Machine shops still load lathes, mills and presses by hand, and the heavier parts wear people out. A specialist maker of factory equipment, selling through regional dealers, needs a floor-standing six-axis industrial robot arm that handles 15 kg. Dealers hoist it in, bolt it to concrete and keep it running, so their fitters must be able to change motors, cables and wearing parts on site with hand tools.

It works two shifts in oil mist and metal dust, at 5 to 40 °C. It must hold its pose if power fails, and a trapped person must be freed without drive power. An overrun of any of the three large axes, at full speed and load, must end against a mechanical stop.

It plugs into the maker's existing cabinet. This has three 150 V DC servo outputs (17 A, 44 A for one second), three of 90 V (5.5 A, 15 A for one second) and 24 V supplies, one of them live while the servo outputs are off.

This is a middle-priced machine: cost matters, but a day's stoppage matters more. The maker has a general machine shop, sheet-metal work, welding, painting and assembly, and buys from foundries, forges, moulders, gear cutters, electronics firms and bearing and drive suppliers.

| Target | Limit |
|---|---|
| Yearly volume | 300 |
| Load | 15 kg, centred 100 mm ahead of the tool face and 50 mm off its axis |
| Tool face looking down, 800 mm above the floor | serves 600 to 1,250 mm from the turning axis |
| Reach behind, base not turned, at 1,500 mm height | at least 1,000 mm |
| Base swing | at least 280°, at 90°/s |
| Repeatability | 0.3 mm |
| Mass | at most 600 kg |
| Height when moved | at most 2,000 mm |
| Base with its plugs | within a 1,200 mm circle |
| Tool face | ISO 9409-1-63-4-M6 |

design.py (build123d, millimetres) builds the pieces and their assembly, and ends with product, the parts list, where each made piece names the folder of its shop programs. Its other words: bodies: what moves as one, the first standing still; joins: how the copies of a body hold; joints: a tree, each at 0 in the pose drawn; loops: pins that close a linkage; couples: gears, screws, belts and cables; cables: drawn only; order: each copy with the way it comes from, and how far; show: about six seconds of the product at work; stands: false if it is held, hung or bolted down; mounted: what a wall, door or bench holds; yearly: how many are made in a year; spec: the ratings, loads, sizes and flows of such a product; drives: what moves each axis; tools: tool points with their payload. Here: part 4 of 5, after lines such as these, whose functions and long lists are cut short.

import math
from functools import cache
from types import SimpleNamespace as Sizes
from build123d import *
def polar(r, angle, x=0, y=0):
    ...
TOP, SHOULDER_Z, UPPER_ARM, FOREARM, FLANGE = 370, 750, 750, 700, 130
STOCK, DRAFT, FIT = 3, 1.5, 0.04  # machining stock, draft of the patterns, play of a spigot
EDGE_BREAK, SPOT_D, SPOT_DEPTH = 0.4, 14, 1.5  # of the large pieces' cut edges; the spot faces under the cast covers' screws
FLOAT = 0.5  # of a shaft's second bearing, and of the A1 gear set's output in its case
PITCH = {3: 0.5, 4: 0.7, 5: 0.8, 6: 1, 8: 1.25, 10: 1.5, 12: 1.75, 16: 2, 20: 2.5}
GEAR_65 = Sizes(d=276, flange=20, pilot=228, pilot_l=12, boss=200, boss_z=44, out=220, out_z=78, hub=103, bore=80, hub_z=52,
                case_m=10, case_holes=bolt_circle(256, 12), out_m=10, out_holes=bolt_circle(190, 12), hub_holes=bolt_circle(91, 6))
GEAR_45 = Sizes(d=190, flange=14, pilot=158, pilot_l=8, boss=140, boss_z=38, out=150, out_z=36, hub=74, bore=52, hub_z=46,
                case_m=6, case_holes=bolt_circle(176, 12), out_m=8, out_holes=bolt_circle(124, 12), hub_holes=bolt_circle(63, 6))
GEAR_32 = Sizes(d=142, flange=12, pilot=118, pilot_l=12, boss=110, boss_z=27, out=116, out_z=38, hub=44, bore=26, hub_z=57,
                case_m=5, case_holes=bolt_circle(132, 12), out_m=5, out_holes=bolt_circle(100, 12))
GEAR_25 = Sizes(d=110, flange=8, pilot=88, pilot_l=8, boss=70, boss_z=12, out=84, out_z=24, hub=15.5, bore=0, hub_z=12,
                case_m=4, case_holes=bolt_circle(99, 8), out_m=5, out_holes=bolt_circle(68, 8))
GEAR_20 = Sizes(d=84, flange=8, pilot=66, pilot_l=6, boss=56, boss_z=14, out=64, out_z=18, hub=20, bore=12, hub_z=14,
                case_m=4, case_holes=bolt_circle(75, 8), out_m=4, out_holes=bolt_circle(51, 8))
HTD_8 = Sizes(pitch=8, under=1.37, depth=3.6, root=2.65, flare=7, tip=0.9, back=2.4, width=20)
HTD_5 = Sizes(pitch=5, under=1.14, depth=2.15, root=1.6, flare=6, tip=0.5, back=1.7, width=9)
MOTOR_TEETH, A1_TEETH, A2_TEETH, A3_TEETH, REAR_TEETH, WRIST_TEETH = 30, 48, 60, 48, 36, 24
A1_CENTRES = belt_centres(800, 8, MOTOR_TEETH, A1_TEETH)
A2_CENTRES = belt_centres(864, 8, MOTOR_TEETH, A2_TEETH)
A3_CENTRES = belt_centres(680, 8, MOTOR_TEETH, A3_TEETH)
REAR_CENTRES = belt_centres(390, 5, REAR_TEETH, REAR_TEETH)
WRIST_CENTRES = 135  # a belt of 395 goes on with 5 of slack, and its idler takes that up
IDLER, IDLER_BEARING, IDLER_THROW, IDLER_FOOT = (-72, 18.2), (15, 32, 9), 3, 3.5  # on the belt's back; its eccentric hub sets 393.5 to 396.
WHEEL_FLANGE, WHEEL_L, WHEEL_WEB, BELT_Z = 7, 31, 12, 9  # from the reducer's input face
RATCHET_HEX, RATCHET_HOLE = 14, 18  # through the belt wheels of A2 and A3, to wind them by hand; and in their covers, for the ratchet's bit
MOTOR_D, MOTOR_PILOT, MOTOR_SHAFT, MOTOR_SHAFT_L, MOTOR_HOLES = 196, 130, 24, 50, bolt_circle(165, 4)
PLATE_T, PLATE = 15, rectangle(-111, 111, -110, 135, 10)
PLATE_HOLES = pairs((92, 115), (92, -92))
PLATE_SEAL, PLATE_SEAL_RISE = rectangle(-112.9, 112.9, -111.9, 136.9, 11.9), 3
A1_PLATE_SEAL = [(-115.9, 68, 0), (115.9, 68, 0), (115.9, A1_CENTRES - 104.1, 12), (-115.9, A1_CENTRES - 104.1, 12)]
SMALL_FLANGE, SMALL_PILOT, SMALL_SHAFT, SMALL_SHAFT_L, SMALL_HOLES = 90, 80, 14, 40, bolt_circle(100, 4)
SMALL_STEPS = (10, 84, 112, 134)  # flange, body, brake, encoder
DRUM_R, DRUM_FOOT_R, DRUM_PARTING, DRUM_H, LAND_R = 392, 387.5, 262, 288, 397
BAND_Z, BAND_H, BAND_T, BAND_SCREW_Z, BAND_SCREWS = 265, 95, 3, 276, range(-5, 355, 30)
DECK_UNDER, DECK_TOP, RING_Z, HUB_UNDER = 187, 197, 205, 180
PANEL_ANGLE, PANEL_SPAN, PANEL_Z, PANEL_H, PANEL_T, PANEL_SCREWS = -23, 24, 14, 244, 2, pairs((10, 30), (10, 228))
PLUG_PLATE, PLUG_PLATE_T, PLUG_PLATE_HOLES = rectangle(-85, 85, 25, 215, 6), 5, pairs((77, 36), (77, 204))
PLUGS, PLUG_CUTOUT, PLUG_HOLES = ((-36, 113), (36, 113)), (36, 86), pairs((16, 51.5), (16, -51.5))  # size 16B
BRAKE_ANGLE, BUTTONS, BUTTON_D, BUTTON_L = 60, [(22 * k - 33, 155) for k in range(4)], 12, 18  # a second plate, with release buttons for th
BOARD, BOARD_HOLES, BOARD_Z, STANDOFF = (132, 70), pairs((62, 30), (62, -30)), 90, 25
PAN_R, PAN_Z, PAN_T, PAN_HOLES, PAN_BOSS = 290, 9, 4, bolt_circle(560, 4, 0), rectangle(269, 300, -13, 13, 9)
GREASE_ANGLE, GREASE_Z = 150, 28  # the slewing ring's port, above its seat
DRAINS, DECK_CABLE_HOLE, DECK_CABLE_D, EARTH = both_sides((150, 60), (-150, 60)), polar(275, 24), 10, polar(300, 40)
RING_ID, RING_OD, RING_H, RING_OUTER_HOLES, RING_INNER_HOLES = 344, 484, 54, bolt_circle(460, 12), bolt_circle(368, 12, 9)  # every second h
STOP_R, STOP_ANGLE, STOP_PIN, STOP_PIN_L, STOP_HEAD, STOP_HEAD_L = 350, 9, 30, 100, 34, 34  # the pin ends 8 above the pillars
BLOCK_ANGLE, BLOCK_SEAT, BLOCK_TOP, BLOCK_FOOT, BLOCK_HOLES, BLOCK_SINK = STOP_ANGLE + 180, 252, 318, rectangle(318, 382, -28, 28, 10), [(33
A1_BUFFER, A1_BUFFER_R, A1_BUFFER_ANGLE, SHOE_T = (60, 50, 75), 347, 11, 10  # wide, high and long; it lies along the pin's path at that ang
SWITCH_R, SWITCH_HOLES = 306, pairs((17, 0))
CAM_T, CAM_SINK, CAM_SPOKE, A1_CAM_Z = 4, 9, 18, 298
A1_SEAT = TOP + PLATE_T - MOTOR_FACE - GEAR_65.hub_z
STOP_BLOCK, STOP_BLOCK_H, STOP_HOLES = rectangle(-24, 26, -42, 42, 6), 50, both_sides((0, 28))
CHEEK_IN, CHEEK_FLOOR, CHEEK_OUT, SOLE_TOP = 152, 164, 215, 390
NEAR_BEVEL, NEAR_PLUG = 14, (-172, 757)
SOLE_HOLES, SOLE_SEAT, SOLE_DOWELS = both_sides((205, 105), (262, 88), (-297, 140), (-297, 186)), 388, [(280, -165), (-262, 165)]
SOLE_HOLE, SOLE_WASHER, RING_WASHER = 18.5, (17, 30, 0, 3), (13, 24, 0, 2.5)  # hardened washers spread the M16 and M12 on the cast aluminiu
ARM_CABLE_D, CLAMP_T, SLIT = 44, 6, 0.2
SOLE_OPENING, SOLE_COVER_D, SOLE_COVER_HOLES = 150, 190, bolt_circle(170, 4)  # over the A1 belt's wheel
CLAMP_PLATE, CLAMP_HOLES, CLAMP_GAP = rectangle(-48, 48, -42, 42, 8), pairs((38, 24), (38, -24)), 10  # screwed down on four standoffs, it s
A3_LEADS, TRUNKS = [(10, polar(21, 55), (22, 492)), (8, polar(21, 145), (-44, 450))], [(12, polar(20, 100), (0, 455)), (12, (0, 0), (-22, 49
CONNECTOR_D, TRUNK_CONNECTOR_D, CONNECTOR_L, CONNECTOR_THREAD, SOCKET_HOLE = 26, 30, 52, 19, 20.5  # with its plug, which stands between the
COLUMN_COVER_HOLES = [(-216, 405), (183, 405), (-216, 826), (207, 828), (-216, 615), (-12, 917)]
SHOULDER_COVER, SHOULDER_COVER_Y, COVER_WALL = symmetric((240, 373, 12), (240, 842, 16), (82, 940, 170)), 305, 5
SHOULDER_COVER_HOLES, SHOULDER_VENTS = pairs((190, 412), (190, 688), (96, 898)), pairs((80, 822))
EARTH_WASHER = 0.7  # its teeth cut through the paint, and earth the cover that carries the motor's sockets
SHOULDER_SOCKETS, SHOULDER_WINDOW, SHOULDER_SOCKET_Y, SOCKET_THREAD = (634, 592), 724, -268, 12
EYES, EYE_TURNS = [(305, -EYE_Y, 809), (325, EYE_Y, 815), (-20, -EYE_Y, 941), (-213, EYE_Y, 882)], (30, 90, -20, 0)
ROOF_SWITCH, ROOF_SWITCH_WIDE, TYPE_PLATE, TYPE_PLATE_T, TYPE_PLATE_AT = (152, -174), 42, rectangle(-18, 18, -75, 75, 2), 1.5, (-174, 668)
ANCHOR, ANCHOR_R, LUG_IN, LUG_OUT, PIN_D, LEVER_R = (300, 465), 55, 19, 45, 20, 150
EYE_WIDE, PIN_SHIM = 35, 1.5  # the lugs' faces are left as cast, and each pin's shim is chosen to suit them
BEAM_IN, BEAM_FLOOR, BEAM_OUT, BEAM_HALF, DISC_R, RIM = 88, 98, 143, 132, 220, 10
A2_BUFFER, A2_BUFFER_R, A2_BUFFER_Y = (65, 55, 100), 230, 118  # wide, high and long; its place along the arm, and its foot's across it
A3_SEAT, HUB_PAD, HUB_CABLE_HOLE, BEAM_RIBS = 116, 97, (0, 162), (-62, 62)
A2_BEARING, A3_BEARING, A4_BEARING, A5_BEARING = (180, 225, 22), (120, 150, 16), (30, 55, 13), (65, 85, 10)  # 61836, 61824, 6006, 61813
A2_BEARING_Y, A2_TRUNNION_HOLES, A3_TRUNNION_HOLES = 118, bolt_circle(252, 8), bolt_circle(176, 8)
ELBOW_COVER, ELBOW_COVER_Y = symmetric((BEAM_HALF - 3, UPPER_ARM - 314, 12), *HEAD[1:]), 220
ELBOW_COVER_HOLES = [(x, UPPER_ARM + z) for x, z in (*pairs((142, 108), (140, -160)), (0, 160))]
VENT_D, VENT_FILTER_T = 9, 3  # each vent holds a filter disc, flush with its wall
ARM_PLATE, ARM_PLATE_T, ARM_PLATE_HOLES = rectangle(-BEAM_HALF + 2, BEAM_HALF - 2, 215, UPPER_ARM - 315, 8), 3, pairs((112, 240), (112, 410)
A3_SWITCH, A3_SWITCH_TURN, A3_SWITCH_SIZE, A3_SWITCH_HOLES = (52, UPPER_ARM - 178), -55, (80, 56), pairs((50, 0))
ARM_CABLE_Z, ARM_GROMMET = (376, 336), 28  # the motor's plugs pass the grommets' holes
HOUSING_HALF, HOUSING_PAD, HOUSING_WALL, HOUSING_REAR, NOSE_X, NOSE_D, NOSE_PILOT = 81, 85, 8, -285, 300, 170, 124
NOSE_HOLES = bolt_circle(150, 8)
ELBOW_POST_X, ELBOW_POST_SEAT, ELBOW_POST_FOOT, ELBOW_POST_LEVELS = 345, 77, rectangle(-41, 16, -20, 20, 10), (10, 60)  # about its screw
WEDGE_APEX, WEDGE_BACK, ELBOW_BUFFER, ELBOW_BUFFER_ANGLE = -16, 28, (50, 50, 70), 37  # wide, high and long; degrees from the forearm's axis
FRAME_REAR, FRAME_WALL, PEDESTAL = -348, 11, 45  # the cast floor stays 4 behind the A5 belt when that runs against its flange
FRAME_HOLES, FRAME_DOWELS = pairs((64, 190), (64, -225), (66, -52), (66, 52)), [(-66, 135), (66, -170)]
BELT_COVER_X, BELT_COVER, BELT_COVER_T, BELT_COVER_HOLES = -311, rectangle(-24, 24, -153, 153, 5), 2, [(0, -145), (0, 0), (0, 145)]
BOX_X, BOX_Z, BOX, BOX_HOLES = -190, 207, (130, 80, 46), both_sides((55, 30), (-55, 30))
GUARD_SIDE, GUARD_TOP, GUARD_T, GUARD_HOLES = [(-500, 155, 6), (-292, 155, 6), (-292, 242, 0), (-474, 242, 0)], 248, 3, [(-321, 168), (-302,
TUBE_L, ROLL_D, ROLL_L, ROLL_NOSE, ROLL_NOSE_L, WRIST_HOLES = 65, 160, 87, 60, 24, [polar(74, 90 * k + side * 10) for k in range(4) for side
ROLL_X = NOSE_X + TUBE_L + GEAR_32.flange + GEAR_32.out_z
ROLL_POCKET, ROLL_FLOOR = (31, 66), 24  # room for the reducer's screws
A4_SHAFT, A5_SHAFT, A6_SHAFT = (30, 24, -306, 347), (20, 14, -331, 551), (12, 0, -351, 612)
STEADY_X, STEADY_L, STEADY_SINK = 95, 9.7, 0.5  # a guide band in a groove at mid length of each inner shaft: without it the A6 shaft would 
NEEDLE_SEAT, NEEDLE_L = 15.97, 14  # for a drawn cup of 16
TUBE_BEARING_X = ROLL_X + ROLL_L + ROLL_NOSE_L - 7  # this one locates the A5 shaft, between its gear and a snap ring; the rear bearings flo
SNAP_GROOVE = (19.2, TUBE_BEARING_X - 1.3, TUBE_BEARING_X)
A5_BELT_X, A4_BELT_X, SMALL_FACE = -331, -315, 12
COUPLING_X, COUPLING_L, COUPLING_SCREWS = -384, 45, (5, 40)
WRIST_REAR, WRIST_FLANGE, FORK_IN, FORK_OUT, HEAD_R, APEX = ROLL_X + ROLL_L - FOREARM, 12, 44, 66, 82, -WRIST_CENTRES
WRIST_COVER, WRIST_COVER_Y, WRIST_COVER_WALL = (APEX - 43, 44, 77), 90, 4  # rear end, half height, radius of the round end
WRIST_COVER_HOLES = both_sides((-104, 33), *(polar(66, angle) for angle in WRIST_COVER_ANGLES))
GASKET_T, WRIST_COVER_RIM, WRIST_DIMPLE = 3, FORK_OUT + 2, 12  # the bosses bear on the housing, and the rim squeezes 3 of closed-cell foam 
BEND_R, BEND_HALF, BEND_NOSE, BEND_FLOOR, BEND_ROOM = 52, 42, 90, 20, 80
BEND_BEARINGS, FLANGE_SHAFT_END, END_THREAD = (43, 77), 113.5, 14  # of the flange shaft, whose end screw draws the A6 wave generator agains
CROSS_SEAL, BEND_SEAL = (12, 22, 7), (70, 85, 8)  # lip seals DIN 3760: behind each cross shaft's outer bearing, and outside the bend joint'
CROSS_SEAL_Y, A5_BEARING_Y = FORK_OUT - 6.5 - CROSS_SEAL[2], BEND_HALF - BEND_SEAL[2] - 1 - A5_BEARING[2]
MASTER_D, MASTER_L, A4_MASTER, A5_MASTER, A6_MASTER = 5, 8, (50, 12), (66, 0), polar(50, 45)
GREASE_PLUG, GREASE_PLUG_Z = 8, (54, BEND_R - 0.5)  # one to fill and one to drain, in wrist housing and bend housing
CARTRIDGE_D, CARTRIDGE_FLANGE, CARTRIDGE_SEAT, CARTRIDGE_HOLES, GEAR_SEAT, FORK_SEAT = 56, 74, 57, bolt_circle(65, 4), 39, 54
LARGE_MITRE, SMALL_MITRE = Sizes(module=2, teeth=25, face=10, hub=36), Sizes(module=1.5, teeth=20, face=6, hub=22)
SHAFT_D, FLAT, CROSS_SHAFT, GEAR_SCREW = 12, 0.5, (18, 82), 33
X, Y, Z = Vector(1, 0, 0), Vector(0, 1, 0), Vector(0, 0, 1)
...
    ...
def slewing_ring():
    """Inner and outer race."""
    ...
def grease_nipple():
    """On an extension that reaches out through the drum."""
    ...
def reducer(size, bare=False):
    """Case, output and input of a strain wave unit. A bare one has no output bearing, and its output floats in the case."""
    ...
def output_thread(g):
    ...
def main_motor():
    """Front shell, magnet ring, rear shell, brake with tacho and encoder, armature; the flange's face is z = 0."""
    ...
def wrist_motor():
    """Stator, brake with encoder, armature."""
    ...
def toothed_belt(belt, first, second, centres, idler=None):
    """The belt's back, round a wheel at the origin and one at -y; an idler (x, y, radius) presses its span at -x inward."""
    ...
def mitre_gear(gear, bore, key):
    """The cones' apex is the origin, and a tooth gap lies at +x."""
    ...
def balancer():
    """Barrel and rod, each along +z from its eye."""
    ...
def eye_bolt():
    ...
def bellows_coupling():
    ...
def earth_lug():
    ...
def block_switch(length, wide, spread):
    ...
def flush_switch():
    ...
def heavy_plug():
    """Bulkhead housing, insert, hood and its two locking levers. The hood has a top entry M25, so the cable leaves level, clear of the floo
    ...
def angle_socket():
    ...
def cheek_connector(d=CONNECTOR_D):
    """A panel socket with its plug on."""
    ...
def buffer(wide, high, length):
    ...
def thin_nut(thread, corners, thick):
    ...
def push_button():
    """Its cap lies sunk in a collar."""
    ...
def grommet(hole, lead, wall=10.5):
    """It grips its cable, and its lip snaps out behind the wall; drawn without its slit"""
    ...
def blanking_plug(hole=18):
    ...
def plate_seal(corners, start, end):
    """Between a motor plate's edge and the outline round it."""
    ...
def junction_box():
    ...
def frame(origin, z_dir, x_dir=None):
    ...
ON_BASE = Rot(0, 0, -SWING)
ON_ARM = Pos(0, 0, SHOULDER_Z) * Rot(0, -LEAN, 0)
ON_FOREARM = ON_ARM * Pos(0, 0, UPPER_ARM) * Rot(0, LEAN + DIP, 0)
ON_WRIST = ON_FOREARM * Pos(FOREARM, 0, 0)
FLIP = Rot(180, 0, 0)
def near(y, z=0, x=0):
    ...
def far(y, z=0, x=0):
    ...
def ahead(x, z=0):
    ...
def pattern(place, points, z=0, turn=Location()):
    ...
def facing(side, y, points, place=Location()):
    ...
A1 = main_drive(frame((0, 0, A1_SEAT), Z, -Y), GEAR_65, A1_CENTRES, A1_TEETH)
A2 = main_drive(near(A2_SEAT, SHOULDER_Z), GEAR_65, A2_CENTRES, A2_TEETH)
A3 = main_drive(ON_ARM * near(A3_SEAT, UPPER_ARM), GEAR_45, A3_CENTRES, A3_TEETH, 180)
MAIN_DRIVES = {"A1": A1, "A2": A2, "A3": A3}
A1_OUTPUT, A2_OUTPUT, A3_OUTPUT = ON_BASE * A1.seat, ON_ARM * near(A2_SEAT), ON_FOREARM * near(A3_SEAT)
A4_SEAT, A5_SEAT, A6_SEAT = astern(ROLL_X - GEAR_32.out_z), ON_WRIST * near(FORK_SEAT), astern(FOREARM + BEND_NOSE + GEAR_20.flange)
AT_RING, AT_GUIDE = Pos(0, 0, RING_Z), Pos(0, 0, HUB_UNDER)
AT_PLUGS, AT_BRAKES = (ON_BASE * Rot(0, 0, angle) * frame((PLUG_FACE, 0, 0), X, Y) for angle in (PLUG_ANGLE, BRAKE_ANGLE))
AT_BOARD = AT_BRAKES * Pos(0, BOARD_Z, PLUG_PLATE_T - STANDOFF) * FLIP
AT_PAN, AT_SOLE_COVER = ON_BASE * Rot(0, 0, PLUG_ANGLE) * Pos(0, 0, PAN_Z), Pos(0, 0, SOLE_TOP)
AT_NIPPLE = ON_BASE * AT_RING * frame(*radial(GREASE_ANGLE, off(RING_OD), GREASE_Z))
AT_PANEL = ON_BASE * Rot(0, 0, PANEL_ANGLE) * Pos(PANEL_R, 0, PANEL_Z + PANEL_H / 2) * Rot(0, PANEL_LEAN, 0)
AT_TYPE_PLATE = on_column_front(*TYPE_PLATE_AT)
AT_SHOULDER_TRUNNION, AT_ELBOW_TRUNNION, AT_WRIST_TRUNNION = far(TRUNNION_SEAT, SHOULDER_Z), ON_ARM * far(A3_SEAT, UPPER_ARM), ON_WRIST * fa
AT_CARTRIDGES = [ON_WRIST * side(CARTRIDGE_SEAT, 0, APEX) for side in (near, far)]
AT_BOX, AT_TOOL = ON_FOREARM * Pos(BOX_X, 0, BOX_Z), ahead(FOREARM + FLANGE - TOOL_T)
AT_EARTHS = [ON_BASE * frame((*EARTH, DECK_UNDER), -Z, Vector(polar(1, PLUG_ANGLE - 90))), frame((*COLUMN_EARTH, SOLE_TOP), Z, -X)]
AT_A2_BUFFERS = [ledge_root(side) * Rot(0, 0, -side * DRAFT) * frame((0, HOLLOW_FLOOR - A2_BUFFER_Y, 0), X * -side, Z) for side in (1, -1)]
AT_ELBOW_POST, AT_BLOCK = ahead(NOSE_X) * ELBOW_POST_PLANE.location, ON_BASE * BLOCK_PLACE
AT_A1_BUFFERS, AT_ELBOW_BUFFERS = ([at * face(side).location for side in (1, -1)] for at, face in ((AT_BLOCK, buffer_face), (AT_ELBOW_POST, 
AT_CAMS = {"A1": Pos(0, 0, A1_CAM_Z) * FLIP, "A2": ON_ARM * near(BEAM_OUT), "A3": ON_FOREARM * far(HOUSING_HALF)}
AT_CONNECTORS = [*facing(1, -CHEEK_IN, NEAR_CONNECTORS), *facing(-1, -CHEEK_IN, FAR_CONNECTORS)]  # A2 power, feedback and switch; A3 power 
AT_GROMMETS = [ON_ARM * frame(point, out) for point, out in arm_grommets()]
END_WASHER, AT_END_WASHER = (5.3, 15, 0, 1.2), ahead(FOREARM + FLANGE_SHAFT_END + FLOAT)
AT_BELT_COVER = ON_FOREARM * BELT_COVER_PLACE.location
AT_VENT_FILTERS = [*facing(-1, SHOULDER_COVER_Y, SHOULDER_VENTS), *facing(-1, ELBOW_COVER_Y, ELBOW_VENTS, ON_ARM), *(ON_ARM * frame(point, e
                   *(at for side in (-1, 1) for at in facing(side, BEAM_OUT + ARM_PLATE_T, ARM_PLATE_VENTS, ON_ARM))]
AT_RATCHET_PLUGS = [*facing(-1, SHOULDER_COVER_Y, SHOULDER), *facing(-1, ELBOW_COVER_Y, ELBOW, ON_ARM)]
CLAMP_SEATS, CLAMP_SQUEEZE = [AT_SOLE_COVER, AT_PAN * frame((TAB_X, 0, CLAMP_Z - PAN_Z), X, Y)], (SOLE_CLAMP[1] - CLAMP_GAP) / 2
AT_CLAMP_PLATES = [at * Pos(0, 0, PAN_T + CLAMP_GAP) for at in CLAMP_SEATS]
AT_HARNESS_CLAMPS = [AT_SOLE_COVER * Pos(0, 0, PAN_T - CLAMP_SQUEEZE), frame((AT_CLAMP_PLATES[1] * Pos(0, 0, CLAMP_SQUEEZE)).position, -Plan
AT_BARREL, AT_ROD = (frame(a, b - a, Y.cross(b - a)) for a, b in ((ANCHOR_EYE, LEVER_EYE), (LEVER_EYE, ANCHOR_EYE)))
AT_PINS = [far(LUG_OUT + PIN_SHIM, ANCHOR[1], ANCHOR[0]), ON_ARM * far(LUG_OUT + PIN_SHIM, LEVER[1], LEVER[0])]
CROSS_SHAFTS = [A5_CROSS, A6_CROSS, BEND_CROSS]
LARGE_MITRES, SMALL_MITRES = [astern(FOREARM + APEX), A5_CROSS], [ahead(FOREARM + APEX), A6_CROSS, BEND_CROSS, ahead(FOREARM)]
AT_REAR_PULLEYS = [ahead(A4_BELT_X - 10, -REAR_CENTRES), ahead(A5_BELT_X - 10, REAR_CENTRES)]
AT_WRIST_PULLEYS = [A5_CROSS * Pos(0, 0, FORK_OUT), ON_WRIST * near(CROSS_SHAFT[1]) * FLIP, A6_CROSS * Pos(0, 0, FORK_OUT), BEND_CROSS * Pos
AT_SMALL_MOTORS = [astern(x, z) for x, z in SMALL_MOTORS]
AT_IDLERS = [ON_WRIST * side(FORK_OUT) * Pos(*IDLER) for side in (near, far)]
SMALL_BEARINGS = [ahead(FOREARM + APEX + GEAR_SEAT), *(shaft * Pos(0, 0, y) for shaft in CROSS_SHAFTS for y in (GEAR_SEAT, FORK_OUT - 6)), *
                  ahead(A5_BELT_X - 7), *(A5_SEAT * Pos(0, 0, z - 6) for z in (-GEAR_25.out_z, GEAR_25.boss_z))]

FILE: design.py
TUBE_BEARINGS = [ahead(A4_BELT_X), ahead(TUBE_BEARING_X)]
AT_KEYS = [*(shaft * Pos(0, 0, z) for shaft in CROSS_SHAFTS for z in CROSS_KEYS), *map(ahead, A6_KEYS), ahead(FOREARM + GEAR_SCREW), A5_SEAT * Pos(0, 0, A5_INPUT_KEY)]


def screws(kind, m, length, *places):
    return Sizes(bought=f"{kind} M{m}x{length}", shape=lambda: SCREW_SHAPES[kind](m, length), length=length, places=[p for group in places for p in group])


def caps(m, length, *places):
    return screws("ISO4762", m, length, *places)


def buttons(length, *places):
    return screws("ISO7380", 6, length, *places)

def grubs(m, length, *hubs):
    """Set screws, each given by its hub's place, its height there, and the radius that its tip bears on."""
    return screws("ISO4026", m, length, [hub * frame((tip + length, 0, z), X) for hub, z, tip in hubs])


def on_wall(place, spots, lift):
    return [place * frame(point + out * lift, out) for point, out in spots]


SCREW_SHAPES = {"ISO4762": cap_screw, "ISO7380": lambda m, length: button_screw(length), "ISO10642": sunk_screw, "ISO4026": set_screw}
ON_KEY = SHAFT_KEY[1]
# Cap screws are 12.9, and tightened as 8.8 on or in aluminium. Set screws and the screws of turntable, column, belt wheels, idlers, pins, stops, cams and the A6 wave generator get medium thread lock
SCREWS = {
    "Slewing ring screw": caps(12, 80, pattern(ON_BASE * AT_RING, RING_OUTER_HOLES, RING_H)),
    "Turntable screw": caps(12, 45, pattern(Pos(0, 0, A1_SEAT), RING_INNER_HOLES, RING_WASHER[3])),
    "A1 case screw": caps(10, 35, pattern(A1.seat, GEAR_65.case_holes, GEAR_65.flange)),
    "A1 output screw": caps(10, 40, pattern(ON_BASE * AT_GUIDE, GEAR_65.out_holes, 0, FLIP)),
    "A2 case screw": caps(10, 40, pattern(A2.seat, GEAR_65.case_holes, GEAR_65.flange)),
    "A2 output screw": caps(10, 40, pattern(ON_ARM * far(-HUB_PAD), GEAR_65.out_holes)),
    "A3 case screw": caps(6, 30, pattern(A3.seat, GEAR_45.case_holes, GEAR_45.flange)),
    "A3 output screw": caps(8, 30, pattern(ON_FOREARM * far(-HOUSING_PAD_IN), GEAR_45.out_holes)),
    "A4 case screw": caps(5, 25, pattern(A4_SEAT, GEAR_32.case_holes, 0, FLIP)),
    "A4 output screw": caps(5, 35, pattern(ahead(ROLL_X), GEAR_32.out_holes, ROLL_FLOOR)),
    "A5 case screw": caps(4, 16, pattern(A5_SEAT, GEAR_25.case_holes, GEAR_25.flange)),
    "A5 output screw": caps(5, 20, pattern(ON_WRIST * far(-BEND_FLOOR), GEAR_25.out_holes)),
    "A6 case screw": caps(4, 16, pattern(A6_SEAT, GEAR_20.case_holes, 0, FLIP)),
    "A6 output screw": caps(4, 16, pattern(AT_TOOL, GEAR_20.out_holes, TOOL_T - 5)),
    **{f"{axis} wheel screw": caps(5, 20, pattern(d.wheel, d.gear.hub_holes, WHEEL_WEB)) for axis, d in MAIN_DRIVES.items()},
    **{f"{axis} motor screw": caps(8, 20, pattern(d.plate, MOTOR_HOLES, 8.5 - PLATE_T, FLIP)) for axis, d in MAIN_DRIVES.items()},
    **{f"{axis} plate screw": caps(10, 35, pattern(d.plate, PLATE_HOLES, 2)) for axis, d in MAIN_DRIVES.items()},
    **{f"{axis} motor screw": caps(5, 20, pattern(at, SMALL_HOLES, SMALL_STEPS[0] + 1)) for axis, at in zip(("A4", "A5"), AT_SMALL_MOTORS)},
    "A6 motor screw": caps(6, 20, pattern(AT_SMALL_MOTORS[2], SMALL_HOLES, SMALL_STEPS[0])),
    "Band screw": buttons(12, on_wall(ON_BASE, [radial(angle, LAND_R, BAND_SCREW_Z) for angle in BAND_SCREWS], BAND_T)),
    "Panel screw": buttons(10, on_wall(ON_BASE, panel_screws(), PANEL_T + 0.1)),
    "Earth screw": caps(6, 10, [at * Pos(0, 0, 1) for at in AT_EARTHS]),
    "Connector plate screw": buttons(16, pattern(AT_PLUGS, PLUG_PLATE_HOLES, PLUG_PLATE_T)),
    "Brake plate screw": buttons(16, pattern(AT_BRAKES, PLUG_PLATE_HOLES, PLUG_PLATE_T)),
    "Pan screw": buttons(16, pattern(AT_PAN, PAN_SCREWS, 0, FLIP)),
    "Sole cover screw": buttons(12, pattern(AT_SOLE_COVER, SOLE_COVER_HOLES, PAN_T)),
    "Clamp screw": caps(5, 12, *(pattern(at, CLAMP_HOLES, PAN_T) for at in AT_CLAMP_PLATES)),
    "Plug screw": caps(4, 10, *(pattern(at, PLUG_HOLES, 5) for at in pattern(AT_PLUGS, PLUGS, PLUG_PLATE_T))),
    "Board screw": caps(3, 8, pattern(AT_BOARD, BOARD_HOLES, 1.6)),
    "A1 switch screw": caps(5, 30, pattern(ON_BASE * A1_SWITCH, SWITCH_HOLES, 22)),
    "A2 switch screw": caps(5, 30, pattern(roof_switch(), [(x * 2.5, y) for x, y in SWITCH_HOLES], 22)),
    "A3 switch screw": caps(5, 16, pattern(ON_ARM * A3_SWITCH_PLACE.location, A3_SWITCH_HOLES, 6)),
    **{f"{axis} cam screw": screws("ISO10642", 4, 12, pattern(at, CAMS[axis][1], CAM_T - 0.02)) for axis, at in AT_CAMS.items()},
    "Buffer block screw": caps(12, 70, pattern(AT_BLOCK, BLOCK_HOLES, BLOCK_TOP - BLOCK_SEAT - BLOCK_SINK)),
    "Elbow post screw": caps(16, 80, [AT_ELBOW_POST * Pos(0, 0, ELBOW_POST_LEVELS[1])]),
    "Stop block screw": caps(10, 50, pattern(STOP_PLACE, STOP_HOLES, 35)),
    "Pin screw": caps(12, 20, [at * Pos(0, 0, -PIN_L - 2.5) * FLIP for at in AT_PINS]),
    "Column screw": caps(16, 50, pattern(Pos(0, 0, SOLE_SEAT), SOLE_HOLES, SOLE_WASHER[3])),
    "Shoulder trunnion screw": caps(8, 30, pattern(AT_SHOULDER_TRUNNION, A2_TRUNNION_HOLES, A2_FLANGE)),
    "Elbow trunnion screw": caps(6, 30, pattern(AT_ELBOW_TRUNNION, A3_TRUNNION_HOLES, A3_FLANGE)),
    "Wrist trunnion screw": caps(4, 16, pattern(AT_WRIST_TRUNNION, GEAR_25.case_holes, GEAR_25.flange)),
    "Column cover screw": buttons(12, facing(1, CHEEK_OUT + ARM_PLATE_T, COLUMN_COVER_HOLES)),
    "Shoulder cover screw": buttons(20, facing(-1, SHOULDER_COVER_Y - SPOT_DEPTH + EARTH_WASHER, SHOULDER_COVER_HOLES)),
    "Elbow cover screw": buttons(20, *(facing(side, ELBOW_COVER_Y - SPOT_DEPTH, ELBOW_COVER_HOLES, ON_ARM) for side in (-1, 1))),
    "Arm plate screw with thread lock": buttons(12, *(facing(side, BEAM_OUT + ARM_PLATE_T, ARM_PLATE_HOLES, ON_ARM) for side in (-1, 1))),
    "Guard screw with thread lock": buttons(12, *(facing(side, GUARD_HALF + GUARD_T, GUARD_HOLES, ON_FOREARM) for side in (-1, 1))),
    "Belt cover screw": buttons(10, pattern(AT_BELT_COVER, BELT_COVER_HOLES, BELT_COVER_T)),
    "Box screw": caps(5, 20, pattern(AT_BOX, BOX_HOLES, 12)),
    "Frame screw": caps(8, 80, [ON_FOREARM * frame(p, -X) for p in on("x", FRAME_REAR, FRAME_HOLES)]),
    "Forearm tube screw": caps(8, 70, pattern(ahead(NOSE_X), NOSE_HOLES, TUBE_L - 9)),
    "Wrist housing screw": caps(6, 25, pattern(ahead(ROLL_X + ROLL_L), WRIST_HOLES, WRIST_FLANGE)),
    "Cartridge screw": caps(4, 12, *(pattern(at, CARTRIDGE_HOLES, CARTRIDGE_T) for at in AT_CARTRIDGES)),
    "Wrist cover screw": caps(4, 30, *(facing(side, WRIST_COVER_Y, WRIST_COVER_HOLES, ON_WRIST) for side in (-1, 1))),
    "End screw": caps(5, 12, [AT_END_WASHER * Pos(0, 0, END_WASHER[3])]),
    "Idler screw": caps(5, 25, [at * Pos(-IDLER_THROW, 0, IDLER_H) for at in AT_IDLERS]),
    "Grease plug": screws("ISO4026", GREASE_PLUG, 8, [ON_WRIST * frame((x, 0, side * z), Z * side) for x, z in zip((APEX, 0), GREASE_PLUG_Z) for side in (1, -1)]),
    "Roll housing plug": screws("ISO4026", 12, 12, on_wall(ahead(ROLL_X), roll_plugs(), -1)),
    "Main pulley set screw": grubs(6, 10, *((d.pulley, MAIN_PULLEY_SCREW, MAIN_KEY[1]) for d in MAIN_DRIVES.values())),
    "Motor pulley set screw": grubs(4, 6, *((at, REAR_PULLEY_SCREW, SMALL_KEY[1]) for at in AT_REAR_PULLEYS), (ahead(COUPLING_X), COUPLING_SCREWS[0], SMALL_KEY[1])),
    "A4 shaft set screw": grubs(6, 8, (A4_SEAT, A4_INPUT_SCREW, A4_SHAFT[0] / 2 - FLAT), (ahead(A4_BELT_X), A4_PULLEY_SCREW, A4_SHAFT[0] / 2 - FLAT)),
    "Pulley set screw": grubs(4, 8, *((at, WRIST_PULLEY_SCREW, ON_KEY) for at in AT_WRIST_PULLEYS), (ahead(A5_BELT_X), A5_PULLEY_SCREW, TUBE_KEY[1]), (ahead(COUPLING_X), COUPLING_SCREWS[1], ON_KEY)),
    "Large gear set screw": grubs(4, 6, (LARGE_MITRES[0], GEAR_SCREW, TUBE_KEY[1]), (LARGE_MITRES[1], GEAR_SCREW, ON_KEY)),
    "Small gear set screw": grubs(4, 4, *((at, GEAR_SCREW, ON_KEY) for at in SMALL_MITRES)),
}


def fitted(name):
    shape = SCREWS[name].shape()
    return [place * shape for place in SCREWS[name].places]


if __name__ == "__main__":
    ring_inner, ring_outer = slewing_ring()
    motor_front, motor_magnets, motor_rear, motor_tail, motor_armature = main_motor()
    small_stator, small_tail, small_armature = wrist_motor()
    barrel, rod = balancer()
    motor_plate, main_pulley, rear_pulley, wrist_pulley = make_motor_plate(), make_main_motor_pulley(), make_wrist_motor_pulley(), make_wrist_pulley()
    arm_plate, wrist_cover, cartridge, cross_shaft, balancer_pin = make_arm_plate(), make_wrist_cover(), make_bearing_cartridge(), make_cross_shaft(), make_balancer_pin()
    buffer_shoe, harness_clamp, clamp_plate, idler_hub = make_buffer_shoe(), make_sole_cable_clamp(), make_clamp_plate(), make_idler_hub()
    small_mitre, wrist_gasket = mitre_gear(SMALL_MITRE, SHAFT_D, SHAFT_KEY), make_wrist_gasket()
    wrist_belt = toothed_belt(HTD_5, WRIST_TEETH, WRIST_TEETH, WRIST_CENTRES, (-IDLER[1], IDLER[0], IDLER_BEARING[1] / 2))
    rear_belt = toothed_belt(HTD_5, REAR_TEETH, REAR_TEETH, REAR_CENTRES)
    assembly = Compound(children=[
        ON_BASE * make_base(),  # Base-1
        ON_BASE * make_guard_band(),  # Guard band-1
        AT_PANEL * make_base_panel(),  # Base panel-1
        AT_PLUGS * make_connector_plate(),  # Connector plate-1
        AT_PLUGS * Pos(*PLUGS[0], PLUG_PLATE_T) * heavy_plug(),  # Power plug-1
        AT_PLUGS * Pos(*PLUGS[1], PLUG_PLATE_T) * heavy_plug(),  # Signal plug-1
        *[at * earth_lug() for at in AT_EARTHS],  # Earth lug
        ON_BASE * Pos(*DECK_CABLE_HOLE, DECK_TOP) * grommet(DECK_CABLE_D, 5),  # Deck grommet-1
        AT_BRAKES * make_brake_plate(),  # Brake plate-1
        *[at * push_button() for at in pattern(AT_BRAKES, BUTTONS, PLUG_PLATE_T)],  # Brake release button
        *[at * thin_nut(BUTTON_D, 16, 2.5) for at in pattern(AT_BRAKES, BUTTONS, 0, FLIP)],  # Button nut
        *[at * ring(3, 4.2, 0, STANDOFF) for at in pattern(AT_BRAKES * Pos(0, BOARD_Z), BOARD_HOLES, PLUG_PLATE_T, FLIP)],  # Standoff
        AT_BOARD * make_brake_board(),  # Brake board-1
        AT_GUIDE * make_guide_tube(),  # Guide tube-1
        AT_PAN * make_harness_pan(),  # Harness pan-1
        AT_BLOCK * make_buffer_block(),  # Buffer block-1
        *[at * buffer(*A1_BUFFER) for at in AT_A1_BUFFERS],  # A1 buffer
        *[at * Pos(0, 0, A1_BUFFER[2]) * buffer_shoe for at in AT_A1_BUFFERS],  # Buffer shoe
        ON_BASE * A1_SWITCH * block_switch(48, 26, 1),  # A1 reference switch-1
        ON_BASE * AT_RING * ring_outer,  # Slewing ring outer race-1
        AT_RING * ring_inner,  # Slewing ring inner race-1
        AT_NIPPLE * grease_nipple(),  # Grease nipple-1
        Location() * make_turntable(),  # Turntable-1
        *[at * ring(*RING_WASHER) for at in pattern(Location(), RING_INNER_HOLES, A1_SEAT)],  # Turntable washer
        AT_CAMS["A1"] * make_a1_homing_cam(),  # A1 homing cam-1
        STOP_PLACE * make_stop_block(),  # Stop block-1
        Pos(*polar(STOP_R, STOP_ANGLE), TOP) * make_stop_pin(),  # Stop pin-1
        A1.seat * reducer(65, True)[0],  # A1 reducer case-1
        A1_OUTPUT * reducer(65, True)[1],  # A1 reducer output-1
        A1.seat * reducer(65, True)[2],  # A1 wave generator-1
        A1.wheel * make_a1_belt_wheel(),  # A1 belt wheel-1
        A1.belt * toothed_belt(HTD_8, A1_TEETH, MOTOR_TEETH, A1_CENTRES),  # A1 belt-1
        *[d.plate * motor_plate for d in MAIN_DRIVES.values()],  # Motor plate
        *[at * ring(10.5, 20, 0, 2) for d in MAIN_DRIVES.values() for at in pattern(d.plate, PLATE_HOLES)],  # Plate washer
        *[d.motor * motor_front for d in MAIN_DRIVES.values()],  # Main motor front shell
        *[d.motor * motor_magnets for d in MAIN_DRIVES.values()],  # Main motor magnet ring
        *[d.motor * motor_rear for d in MAIN_DRIVES.values()],  # Main motor rear shell
        *[d.motor * motor_tail for d in MAIN_DRIVES.values()],  # Main motor brake and encoder
        *[d.motor * motor_armature for d in MAIN_DRIVES.values()],  # Main motor armature
        *[d.pulley * main_pulley for d in MAIN_DRIVES.values()],  # Main motor pulley
        *[at * dowel(12, 30) for at in pattern(Location(), SOLE_DOWELS, TOP - 17)],  # Column dowel
        Location() * make_column(),  # Column-1
        *[at * ring(*SOLE_WASHER) for at in pattern(Location(), SOLE_HOLES, SOLE_SEAT)],  # Column washer
        AT_SOLE_COVER * make_sole_cover(),  # Sole cover-1
        *[at * ring(5, STANDOFF_HOLE, 0, PAN_T + CLAMP_GAP) for place in CLAMP_SEATS for at in pattern(place, CLAMP_HOLES)],  # Clamp standoff
        *[at * harness_clamp for at in AT_HARNESS_CLAMPS],  # Sole cable clamp
        *[at * clamp_plate for at in AT_CLAMP_PLATES],  # Clamp plate
        *[AT_CONNECTORS[k] * cheek_connector() for k in (0, 3)],  # Power connector
        *[AT_CONNECTORS[k] * cheek_connector() for k in (1, 2, 4, 7)],  # Signal connector
        *[AT_CONNECTORS[k] * cheek_connector(TRUNK_CONNECTOR_D) for k in (5, 6)],  # Trunk connector
        *[at * Pos(0, 0, CHEEK_IN - CHEEK_FLOOR) * FLIP * thin_nut(20, 30, 5) for at in AT_CONNECTORS],  # Connector nut
        *[at * buffer(*A2_BUFFER) for at in AT_A2_BUFFERS],  # A2 buffer
        AT_TYPE_PLATE * make_type_plate(),  # Type plate-1
        *[Pos(point) * Rot(0, 0, turn) * eye_bolt() for point, turn in zip(EYES, EYE_TURNS)],  # Eye bolt
        roof_switch() * block_switch(100, ROOF_SWITCH_WIDE, 2.5),  # A2 reference switch-1
        A2.seat * reducer(65)[0],  # A2 reducer case-1
        A2_OUTPUT * reducer(65)[1],  # A2 reducer output-1
        A2.seat * reducer(65)[2],  # A2 wave generator-1
        A2.wheel * make_a2_belt_wheel(),  # A2 belt wheel-1
        A2.belt * toothed_belt(HTD_8, A2_TEETH, MOTOR_TEETH, A2_CENTRES),  # A2 belt-1
        Location() * make_shoulder_cover(),  # Shoulder cover-1
        *[at * ring(6.4, 11, 0, EARTH_WASHER) for at in facing(-1, SHOULDER_COVER_Y - SPOT_DEPTH, SHOULDER_COVER_HOLES)],  # Toothed washer
        shoulder_sockets([SHOULDER_WINDOW])[0].location * blanking_plug(),  # Window plug-1
        shoulder_sockets()[0].location * angle_socket(),  # Feedback socket-1
        shoulder_sockets()[1].location * angle_socket(),  # Power socket-1
        *[socket.location * Pos(0, 0, -COVER_WALL) * FLIP * thin_nut(20, 30, 5) for socket in shoulder_sockets()],  # Socket nut
        AT_SHOULDER_TRUNNION * make_shoulder_trunnion(),  # Shoulder trunnion-1
        far(A2_BEARING_Y, SHOULDER_Z) * bearing(*A2_BEARING)[0],  # A2 bearing inner ring-1
        far(A2_BEARING_Y, SHOULDER_Z) * bearing(*A2_BEARING)[1],  # A2 bearing outer ring-1
        near(-CHEEK_OUT - ARM_PLATE_T) * make_column_cover(),  # Column cover-1
        AT_BARREL * barrel,  # Balancer barrel-1
        AT_ROD * rod,  # Balancer rod-1
        *[at * balancer_pin for at in AT_PINS],  # Balancer pin
        *[at * Pos(0, 0, -PIN_L) * FLIP * ring(13, 24, 0, 2.5) for at in AT_PINS],  # Pin washer
        *[at * ring(PIN_D + 0.1, 28, -PIN_SHIM, 0) for at in AT_PINS],  # Pin shim
        ON_ARM * make_upper_arm(),  # Upper arm-1
        *[ON_ARM * near(y) * arm_plate for y in (BEAM_OUT, -BEAM_OUT - ARM_PLATE_T)],  # Arm plate
        AT_GROMMETS[0] * grommet(ARM_GROMMET, A3_LEADS[0][0]),  # Power grommet-1
        AT_GROMMETS[1] * grommet(ARM_GROMMET, A3_LEADS[1][0]),  # Feedback grommet-1
        ON_ARM * near(BEAM_IN - 1, HUB_CABLE_HOLE[1]) * make_near_hub_cable_clamp(),  # Near hub cable clamp-1
        ON_ARM * near(1 - BEAM_IN - CLAMP_T, HUB_CABLE_HOLE[1]) * make_far_hub_cable_clamp(),  # Far hub cable clamp-1
        AT_CAMS["A2"] * make_a2_homing_cam(),  # A2 homing cam-1
        ON_ARM * A3_SWITCH_PLACE.location * flush_switch(),  # A3 reference switch-1
        A3.seat * reducer(45)[0],  # A3 reducer case-1
        A3_OUTPUT * reducer(45)[1],  # A3 reducer output-1
        A3.seat * reducer(45)[2],  # A3 wave generator-1
        A3.wheel * make_a3_belt_wheel(),  # A3 belt wheel-1
        A3.belt * toothed_belt(HTD_8, A3_TEETH, MOTOR_TEETH, A3_CENTRES),  # A3 belt-1
        ON_ARM * make_elbow_belt_cover(),  # Elbow belt cover-1
        on_wall(ON_ARM, [belt_window()], 0)[0] * blanking_plug(),  # Blanking plug-1
        on_column_front(*NEAR_PLUG) * blanking_plug(),  # Blanking plug-2
        ON_ARM * make_elbow_cable_cover(),  # Elbow cable cover-1
        *[at * ring(0, VENT_D, -VENT_FILTER_T, 0) for at in AT_VENT_FILTERS],  # Vent filter
        *[at * blanking_plug(RATCHET_HOLE) for at in AT_RATCHET_PLUGS],  # Ratchet plug
        A1.plate * plate_seal(A1_PLATE_SEAL, -PLATE_T, 0),  # A1 plate seal-1
        *[d.plate * plate_seal(PLATE_SEAL, PLATE_SEAL_RISE - PLATE_T, PLATE_SEAL_RISE) for d in (A2, A3)],  # Plate seal
        AT_ELBOW_TRUNNION * make_elbow_trunnion(),  # Elbow trunnion-1
        ON_FOREARM * far(A3_BEARING_Y) * bearing(*A3_BEARING)[0],  # A3 bearing inner ring-1
        ON_FOREARM * far(A3_BEARING_Y) * bearing(*A3_BEARING)[1],  # A3 bearing outer ring-1
        ON_FOREARM * make_forearm_housing(),  # Forearm housing-1
        AT_ELBOW_POST * make_elbow_stop_post(),  # Elbow stop post-1
        *[at * buffer(*ELBOW_BUFFER) for at in AT_ELBOW_BUFFERS],  # Elbow buffer
        AT_CAMS["A3"] * make_a3_homing_cam(),  # A3 homing cam-1
        ahead(0) * make_shaft_guard(),  # Shaft guard-1

        AT_BOX * Pos(0, 0, -CLAMP_T - 2) * make_box_cable_clamp(),  # Box cable clamp-1
        AT_BOX * junction_box(),  # Junction box-1
        *[at * dowel(10, 24) for at in pattern(ahead(HOUSING_REAR), FRAME_DOWELS, -13)],  # Frame dowel
        ON_FOREARM * make_motor_frame(),  # Motor frame-1
        AT_BELT_COVER * make_rear_belt_cover(),  # Rear belt cover-1
        ON_FOREARM * make_cable_guard(),  # Cable guard-1
        *[at * small_stator for at in AT_SMALL_MOTORS],  # Wrist motor stator
        *[at * small_tail for at in AT_SMALL_MOTORS],  # Wrist motor brake and encoder
        *[at * small_armature for at in AT_SMALL_MOTORS],  # Wrist motor armature
        *[at * ring(5.3, 10, 0, 1) for motor in AT_SMALL_MOTORS[:2] for at in pattern(motor, SMALL_HOLES, SMALL_STEPS[0])],  # Motor washer
        *[at * rear_pulley for at in AT_REAR_PULLEYS],  # Wrist motor pulley
        *[at * Pos(0, 0, 1.5) * rear_belt for at in (ahead(A4_BELT_X), ahead(A5_BELT_X, REAR_CENTRES))],  # Rear belt
        ahead(A4_BELT_X) * make_a4_shaft_pulley(),  # A4 shaft pulley-1
        ahead(A5_BELT_X) * make_a5_shaft_pulley(),  # A5 shaft pulley-1
        ahead(COUPLING_X) * bellows_coupling(),  # Shaft coupling-1
        ahead(0) * make_a4_drive_shaft(),  # A4 drive shaft-1
        ahead(0) * make_a5_drive_shaft(),  # A5 drive shaft-1
        ahead(0) * make_a6_drive_shaft(),  # A6 drive shaft-1
        ahead(HOUSING_REAR) * bearing(*A4_BEARING)[0],  # A4 shaft bearing inner ring-1
        ahead(HOUSING_REAR) * bearing(*A4_BEARING)[1],  # A4 shaft bearing outer ring-1
        *[at * bearing(20, 32, 7)[0] for at in TUBE_BEARINGS],  # A5 shaft bearing inner ring
        *[at * bearing(20, 32, 7)[1] for at in TUBE_BEARINGS],  # A5 shaft bearing outer ring
        ahead(TUBE_BEARING_X) * ring(SNAP_GROOVE[0], 22.9, -1.2, 0),  # Snap ring-1
        ahead(A5_SHAFT[3] - SHAFT_LEAD) * ring(SHAFT_D + FIT, 16, -NEEDLE_L, 0),  # Needle bearing-1
        ahead(STEADY_X) * ring(A5_GROOVES[0][0], A4_SHAFT[1] - 0.1, 0, STEADY_L),  # A5 steady band-1
        ahead(STEADY_X) * ring(A6_GROOVES[0][0], A5_SHAFT[1] - 0.1, 0, STEADY_L),  # A6 steady band-1
        *[at * shaft_key(SHAFT_KEY) for at in AT_KEYS],  # Shaft key
        *[ahead(x) * shaft_key(TUBE_KEY) for x in A5_KEYS],  # Tube key
        ahead(NOSE_X) * make_forearm_tube(),  # Forearm tube-1
        A4_SEAT * reducer(32)[0],  # A4 reducer case-1
        A4_SEAT * reducer(32)[1],  # A4 reducer output-1
        A4_SEAT * reducer(32)[2],  # A4 wave generator-1
        ahead(ROLL_X) * make_roll_housing(),  # Roll housing-1
        ahead(ROLL_X) * ring(A5_SHAFT[0], 30, 0, 7),  # Shaft seal-1
        ahead(ROLL_X + ROLL_RING) * o_ring(56),  # Roll housing O-ring-1
        ON_WRIST * make_wrist_housing(),  # Wrist housing-1
        ON_WRIST * far(FORK_OUT) * Pos(*A5_MASTER) * blanking_plug(MASTER_D),  # Mastering plug-1
        *[at * cartridge for at in AT_CARTRIDGES],  # Bearing cartridge
        *[at * Pos(0, 0, CARTRIDGE_RING) * o_ring(52) for at in AT_CARTRIDGES],  # Cartridge O-ring
        *[at * cross_shaft for at in CROSS_SHAFTS],  # Cross shaft
        *[at * Pos(0, 0, CROSS_SEAL_Y) * ring(*CROSS_SEAL[:2], 0, CROSS_SEAL[2]) for at in CROSS_SHAFTS],  # Cross shaft seal
        *[at * bearing(12, 24, 6)[0] for at in SMALL_BEARINGS],  # Wrist bearing inner ring
        *[at * bearing(12, 24, 6)[1] for at in SMALL_BEARINGS],  # Wrist bearing outer ring
        LARGE_MITRES[0] * mitre_gear(LARGE_MITRE, A5_SHAFT[0], TUBE_KEY),  # A5 driving mitre gear-1
        LARGE_MITRES[1] * mitre_gear(LARGE_MITRE, SHAFT_D, SHAFT_KEY),  # A5 driven mitre gear-1
        *[at * small_mitre for at in SMALL_MITRES],  # A6 mitre gear
        *[at * wrist_pulley for at in AT_WRIST_PULLEYS],  # Wrist pulley
        *[ON_WRIST * side(FORK_OUT + 3.5) * Rot(0, 0, -90) * wrist_belt for side in (near, far)],  # Wrist belt
        *[at * idler_hub for at in AT_IDLERS],  # Idler hub
        *[at * Pos(0, 0, IDLER_FOOT) * bearing(*IDLER_BEARING)[0] for at in AT_IDLERS],  # Idler inner ring
        *[at * Pos(0, 0, IDLER_FOOT) * bearing(*IDLER_BEARING)[1] for at in AT_IDLERS],  # Idler outer ring
        *[ON_WRIST * turn * wrist_cover for turn in (Location(), FLIP)],  # Wrist cover
        *[ON_WRIST * side(WRIST_COVER_RIM - GASKET_T) * wrist_gasket for side in (near, far)],  # Wrist gasket
        A5_SEAT * reducer(25)[0],  # A5 reducer case-1
        A5_SEAT * reducer(25)[1],  # A5 reducer output-1
        A5_SEAT * reducer(25)[2],  # A5 wave generator-1
        AT_WRIST_TRUNNION * make_wrist_trunnion(),  # Wrist trunnion-1
        ON_WRIST * far(A5_BEARING_Y) * bearing(*A5_BEARING)[0],  # A5 bearing inner ring-1
        ON_WRIST * far(A5_BEARING_Y) * bearing(*A5_BEARING)[1],  # A5 bearing outer ring-1
        ON_WRIST * far(BEND_HALF) * ring(*BEND_SEAL[:2], -BEND_SEAL[2], 0),  # Bend seal-1
        ON_WRIST * make_bend_housing(),  # Bend housing-1
        ahead(FOREARM) * make_flange_shaft(),  # Flange shaft-1
        ahead(FOREARM) * ring(SHAFT_D + FIT, 15, GEAR_SEAT, BEND_BEARINGS[0]),  # Gear spacer-1
        ahead(FOREARM + BEND_BEARINGS[1] + 6) * ring(17, 23.9, 0, 1),  # Bearing shim-1
        AT_END_WASHER * ring(*END_WASHER),  # End washer-1
        A6_SEAT * reducer(20)[0],  # A6 reducer case-1
        A6_SEAT * reducer(20)[1],  # A6 reducer output-1
        A6_SEAT * reducer(20)[2],  # A6 wave generator-1
        AT_TOOL * make_tool_flange(),  # Tool flange-1
        AT_TOOL * revolved([(0, 6), (11, 6), (11, 0.5), (12.6, 0.5, 0.5), (12.6, 7.5, 0.5), (0, 7.5)]),  # Flange cap-1
        *fitted("Slewing ring screw"),  # Slewing ring screw
        *fitted("Turntable screw"),  # Turntable screw
        *fitted("A1 case screw"),  # A1 case screw
        *fitted("A1 output screw"),  # A1 output screw
        *fitted("A2 case screw"),  # A2 case screw
        *fitted("A2 output screw"),  # A2 output screw
        *fitted("A3 case screw"),  # A3 case screw
        *fitted("A3 output screw"),  # A3 output screw
        *fitted("A4 case screw"),  # A4 case screw
        *fitted("A4 output screw"),  # A4 output screw
        *fitted("A5 case screw"),  # A5 case screw
        *fitted("A5 output screw"),  # A5 output screw
        *fitted("A6 case screw"),  # A6 case screw
        *fitted("A6 output screw"),  # A6 output screw
        *fitted("A1 wheel screw"),  # A1 wheel screw
        *fitted("A2 wheel screw"),  # A2 wheel screw
        *fitted("A3 wheel screw"),  # A3 wheel screw
        *fitted("A1 motor screw"),  # A1 motor screw
        *fitted("A2 motor screw"),  # A2 motor screw
        *fitted("A3 motor screw"),  # A3 motor screw
        *fitted("A1 plate screw"),  # A1 plate screw
        *fitted("A2 plate screw"),  # A2 plate screw
        *fitted("A3 plate screw"),  # A3 plate screw
        *fitted("A4 motor screw"),  # A4 motor screw
        *fitted("A5 motor screw"),  # A5 motor screw
        *fitted("A6 motor screw"),  # A6 motor screw
        *fitted("Band screw"),  # Band screw
        *fitted("Panel screw"),  # Panel screw
        *fitted("Earth screw"),  # Earth screw
        *fitted("Connector plate screw"),  # Connector plate screw
        *fitted("Brake plate screw"),  # Brake plate screw
        *fitted("Pan screw"),  # Pan screw
        *fitted("Sole cover screw"),  # Sole cover screw
        *fitted("Clamp screw"),  # Clamp screw
        *fitted("Plug screw"),  # Plug screw
        *fitted("Board screw"),  # Board screw
        *fitted("A1 switch screw"),  # A1 switch screw
        *fitted("A2 switch screw"),  # A2 switch screw
        *fitted("A3 switch screw"),  # A3 switch screw
        *fitted("A1 cam screw"),  # A1 cam screw
        *fitted("A2 cam screw"),  # A2 cam screw
        *fitted("A3 cam screw"),  # A3 cam screw
        *fitted("Buffer block screw"),  # Buffer block screw
        *fitted("Elbow post screw"),  # Elbow post screw
        *fitted("Stop block screw"),  # Stop block screw
        *fitted("Pin screw"),  # Pin screw
        *fitted("Column screw"),  # Column screw
        *fitted("Shoulder trunnion screw"),  # Shoulder trunnion screw
        *fitted("Elbow trunnion screw"),  # Elbow trunnion screw
        *fitted("Wrist trunnion screw"),  # Wrist trunnion screw
        *fitted("Column cover screw"),  # Column cover screw
        *fitted("Shoulder cover screw"),  # Shoulder cover screw
        *fitted("Elbow cover screw"),  # Elbow cover screw
        *fitted("Arm plate screw with thread lock"),  # Arm plate screw with thread lock
        *fitted("Guard screw with thread lock"),  # Guard screw with thread lock
        *fitted("Belt cover screw"),  # Belt cover screw
        *fitted("Box screw"),  # Box screw
        *fitted("Frame screw"),  # Frame screw
        *fitted("Forearm tube screw"),  # Forearm tube screw
        *fitted("Wrist housing screw"),  # Wrist housing screw
        *fitted("Cartridge screw"),  # Cartridge screw
        *fitted("Wrist cover screw"),  # Wrist cover screw
        *fitted("End screw"),  # End screw
        *fitted("Idler screw"),  # Idler screw
        *fitted("Grease plug"),  # Grease plug
        *fitted("Roll housing plug"),  # Roll housing plug
        *fitted("Main pulley set screw"),  # Main pulley set screw
        *fitted("Motor pulley set screw"),  # Motor pulley set screw
        *fitted("A4 shaft set screw"),  # A4 shaft set screw
        *fitted("Pulley set screw"),  # Pulley set screw
        *fitted("Large gear set screw"),  # Large gear set screw
        *fitted("Small gear set screw"),  # Small gear set screw
    ])


# ---- The product
ORANGE, GREY, DARK, STEEL = "#f5902c paint", "#b4b8a4 paint", "#55534c paint", "steel"
IRON, A356, ALLOY, SHEET, LIGHT_SHEET, SHAFTING = "cast iron", "aluminium A356", "aluminium 6061-T6", "steel DC01", "aluminium 5052-H32", "hardened shaft steel"
HUB_CLAMPS = "Near hub cable clamp", "Far hub cable clamp"
# The A356 castings come from the foundry as T6
MADE = {
    "Base": (IRON, GREY), "Guard band": (SHEET, GREY), "Base panel": (SHEET, GREY), "Connector plate": ("mild steel S235", GREY), "Brake board": ("FR4", "green plastic"), "Guide tube": ("mild steel S235", "blackened steel"),
    "Brake plate": ("mild steel S235", GREY), **{name: (LIGHT_SHEET, "aluminium") for name in ("Harness pan", "Sole cover", "Clamp plate")},
    "Turntable": (A356, ORANGE), "Stop block": ("mild steel S235", "#d0281e paint"), "Column": (A356, ORANGE), "Type plate": (LIGHT_SHEET, "#8d9478 paint"),
    "Shoulder cover": (A356, ORANGE), "Column cover": (LIGHT_SHEET, ORANGE), "Shoulder trunnion": (ALLOY, "aluminium"), "Balancer pin": ("alloy steel 42CrMo4", "blackened steel"),
    "Motor plate": (ALLOY, "#77756c paint"), "Main motor pulley": (ALLOY, "aluminium"), **{f"{axis} belt wheel": (ALLOY, "aluminium") for axis in MAIN_DRIVES},
    "Upper arm": (A356, ORANGE), "Arm plate": (LIGHT_SHEET, ORANGE), "Elbow belt cover": (A356, ORANGE), "Elbow cable cover": (A356, ORANGE), "Elbow trunnion": (ALLOY, "aluminium"),
    "Forearm housing": (A356, ORANGE), "Motor frame": (A356, ORANGE), "Cable guard": (LIGHT_SHEET, ORANGE), "Forearm tube": (ALLOY, ORANGE),
    "Rear belt cover": (LIGHT_SHEET, ORANGE), "Shaft guard": ("aluminium 6063-T6", "aluminium"), **{name: ("steel C45", "blackened steel") for name in ("Elbow stop post", "Idler hub")},
    **{name: (ALLOY, "aluminium") for name in ("Wrist motor pulley", "A4 shaft pulley", "A5 shaft pulley", "Wrist pulley", "Bearing cartridge")}, "Wrist trunnion": ("steel C45", "blackened steel"),
    **{name: (SHAFTING, STEEL) for name in ("A4 drive shaft", "A5 drive shaft", "A6 drive shaft", "Cross shaft")},
    "Stop pin": ("alloy steel 42CrMo4", "blackened steel"), "Buffer block": ("steel C45", "blackened steel"), "Flange shaft": ("steel C45", STEEL), "Tool flange": ("steel C45", "chrome"),
    "Roll housing": (ALLOY, ORANGE), "Wrist housing": (A356, ORANGE), "Wrist cover": (A356, ORANGE), "Bend housing": (ALLOY, ORANGE),
    **{name: ("rubber NBR", "black rubber") for name in ("Sole cable clamp", *HUB_CLAMPS, "Box cable clamp")},
    "Wrist gasket": ("foam", "black rubber"), "Buffer shoe": ("mild steel S235", "blackened steel"), **{f"{axis} homing cam": ("mild steel S235", ORANGE) for axis in CAMS},
}


def threads(m, points, start, end, male=False, pitch=None):
    return [{"male": male, "d": m, "pitch": pitch or PITCH[m], "from": [x, y, start], "to": [x, y, end]} for x, y in points]


def side_thread(m, z, start, end):
    return [{"male": False, "d": m, "pitch": PITCH[m], "from": [start, 0, z], "to": [end, 0, z]}]


def bought(name, finish=STEEL, material=STEEL, grams=None, threads=None):
    return {key: value for key, value in dict(bought=name, finish=finish, material=material, grams=grams, threads=threads).items() if value}


def reducer_pieces(axis, size, g, ratio, grams, input_threads=None, has="crossed roller output bearing, input bearings and seals"):
    name = f"strain wave reducer unit, size {size}, ratio {ratio}, with {has}"
    return {f"{axis} reducer case": bought(name, grams=0.5 * grams), f"{axis} wave generator": bought(name, grams=0.15 * grams, threads=input_threads),
            f"{axis} reducer output": bought(name, grams=0.35 * grams, threads=threads(g.out_m, g.out_holes, -g.out_z, output_thread(g) - g.out_z))}


def bearing_pieces(name, kind):
    return {f"{name} {part} ring": {"bought": kind} if kind.startswith("BEARING") else bought(kind) for part in ("inner", "outer")}


def belt_piece(size):
    """Drawn without its teeth"""
    return bought(f"toothed belt HTD {size}", "black rubber", "rubber CR")


MAIN_MOTOR = "DC disc servo motor 2.2 kW, 150 V, 7 N m rated, 18 N m peak, 3000 rpm, with 24 V brake 16 N m, thermal protector, tachogenerator and incremental encoder"
WRIST_MOTOR = "DC servo motor 0.4 kW, 90 V, 1.3 N m rated, 3.5 N m peak, 3000 rpm, with 24 V brake 2 N m, thermal protector, tachogenerator and multi-turn absolute encoder (SSI, 4096 turns)"
SLEWING_RING = "sealed crossed roller slewing ring bearing 344 x 484 x 56"
BALANCER = "gas traction spring, barrel 64, stroke 150, 4 kN rising to 5 kN, with PTFE-lined eyes 20"  # 730 N m of the 1050 that arm and load ask at full reach; its stroke outlasts the buffers'; filled after it is pinned
BOUGHT = {
    **reducer_pieces("A1", 65, GEAR_65, 100, 20000, threads(5, GEAR_65.hub_holes, GEAR_65.hub_z, GEAR_65.hub_z - 12), f"input bearings and seals and no output bearing: its flexspline floats {FLOAT} each way"),
    **reducer_pieces("A2", 65, GEAR_65, 100, 28000, threads(5, GEAR_65.hub_holes, GEAR_65.hub_z, GEAR_65.hub_z - 12)),
    **reducer_pieces("A3", 45, GEAR_45, 100, 10000, threads(5, GEAR_45.hub_holes, GEAR_45.hub_z, GEAR_45.hub_z - 12)),
    **reducer_pieces("A4", 32, GEAR_32, 100, 3100, side_thread(6, A4_INPUT_SCREW, GEAR_32.hub / 2, A4_SHAFT[0] / 2)),
    **reducer_pieces("A5", 25, GEAR_25, 100, 1300, has="crossed roller output bearing, keyed input shaft and a seat for its bearing"),
    **reducer_pieces("A6", 20, GEAR_20, 80, 750, has="crossed roller output bearing and seals"),
    "Main motor front shell": bought(MAIN_MOTOR, DARK, grams=5200, threads=threads(8, MOTOR_HOLES, 0, 18)),
    "Main motor magnet ring": bought(MAIN_MOTOR, "#94513c paint", grams=1700),
    "Main motor rear shell": bought(MAIN_MOTOR, DARK, grams=4100),
    "Main motor brake and encoder": bought(MAIN_MOTOR, "#8e8d80 paint", grams=4500),
    "Main motor armature": bought(MAIN_MOTOR, grams=2500),
    "Wrist motor stator": bought(WRIST_MOTOR, DARK, grams=1900),
    "Wrist motor brake and encoder": bought(WRIST_MOTOR, "#8e8d80 paint", grams=800),
    "Wrist motor armature": bought(WRIST_MOTOR, grams=800),
    "Slewing ring inner race": bought(SLEWING_RING, grams=13000, threads=threads(12, RING_INNER_HOLES, RING_H + 2, RING_H - 26)),
    "Slewing ring outer race": bought(SLEWING_RING, grams=15000, threads=[{"male": False, "d": 6, "pitch": 1, "from": [*polar(off(RING_OD), GREASE_ANGLE), GREASE_Z], "to": [*polar(RING_OD / 2 - 9, GREASE_ANGLE), GREASE_Z]}]),
    "Grease nipple": bought("grease nipple DIN 71412 on an extension M6 x 150", "zinc steel", grams=50, threads=threads(6, CENTRE, 0, -6, True)),
    **bearing_pieces("A2 bearing", "ball bearing 61836-2RS 180 x 225 x 22"), **bearing_pieces("A3 bearing", "ball bearing 61824-2RS 120 x 150 x 16"),
    **bearing_pieces("A5 bearing", "ball bearing 61813-2RS 65 x 85 x 10"), **bearing_pieces("A4 shaft bearing", "ball bearing 6006-2RS 30 x 55 x 13"),
    **bearing_pieces("A5 shaft bearing", "BEARING 6804"), **bearing_pieces("Wrist bearing", "BEARING 6901"), **bearing_pieces("Idler", "BEARING 6002"),  # all sealed, 2RS
    **{f"{axis} steady band": bought(f"guide band of PTFE with bronze, {STEADY_L} x {thick}, cut on the slant", "#7a5a3a plastic", "PTFE") for axis, thick in (("A5", 2.45), ("A6", 1.45))},
    "Shaft coupling": bought("metal bellows coupling 32 x 45, 4.5 N m, bores 14 and 12 with keyways, for 0.2 of offset and 1 of end float", grams=60,
                             threads=side_thread(4, COUPLING_SCREWS[0], 16, SMALL_KEY[1] + 0.3) + side_thread(4, COUPLING_SCREWS[1], 16, ON_KEY + 0.3)),
    "Needle bearing": bought("drawn cup needle bearing HK1214-2RS 12 x 16 x 14, sealed at both ends", grams=7),
    "Snap ring": bought("snap ring SW 20 x 1.2", "blackened steel", "spring steel"),
    **{name: bought(f"parallel key DIN 6885 A {wide} x {high} x {length}") for name, (wide, _, high, length) in (("Shaft key", SHAFT_KEY), ("Tube key", TUBE_KEY))},
    "A1 belt": belt_piece("800-8M-20"), "A2 belt": belt_piece("864-8M-20"), "A3 belt": belt_piece("680-8M-20"), "Rear belt": belt_piece("390-5M-9"), "Wrist belt": belt_piece("395-5M-9"),
    "A5 driving mitre gear": bought("hardened mitre gear, module 2, 25 teeth, bore 20 with keyway", threads=side_thread(4, GEAR_SCREW, LARGE_MITRE.hub / 2, TUBE_KEY[1] + 0.3)),
    "A5 driven mitre gear": bought("hardened mitre gear, module 2, 25 teeth, bore 12 with keyway", threads=side_thread(4, GEAR_SCREW, LARGE_MITRE.hub / 2, ON_KEY + 0.3)),
    "A6 mitre gear": bought("hardened mitre gear, module 1.5, 20 teeth, bore 12 with keyway", threads=side_thread(4, GEAR_SCREW, SMALL_MITRE.hub / 2, ON_KEY + 0.3)),
    "Balancer barrel": bought(BALANCER, "black paint", grams=2600), "Balancer rod": bought(BALANCER, "chrome", grams=900),
    "Pin washer": {"bought": "ISO7089 M12", "finish": "blackened steel"}, "Blanking plug": bought("rubber blanking plug 18", "black rubber", "rubber EPDM"),
    "Window plug": bought("rubber blanking plug 18, grey", "#a9a68c rubber", "rubber EPDM"), "Mastering plug": bought(f"rubber blanking plug {MASTER_D}", "black rubber", "rubber EPDM"),
    "Toothed washer": bought("serrated lock washer DIN 6798 A 6.4", "blackened steel"),  # drawn pressed flat
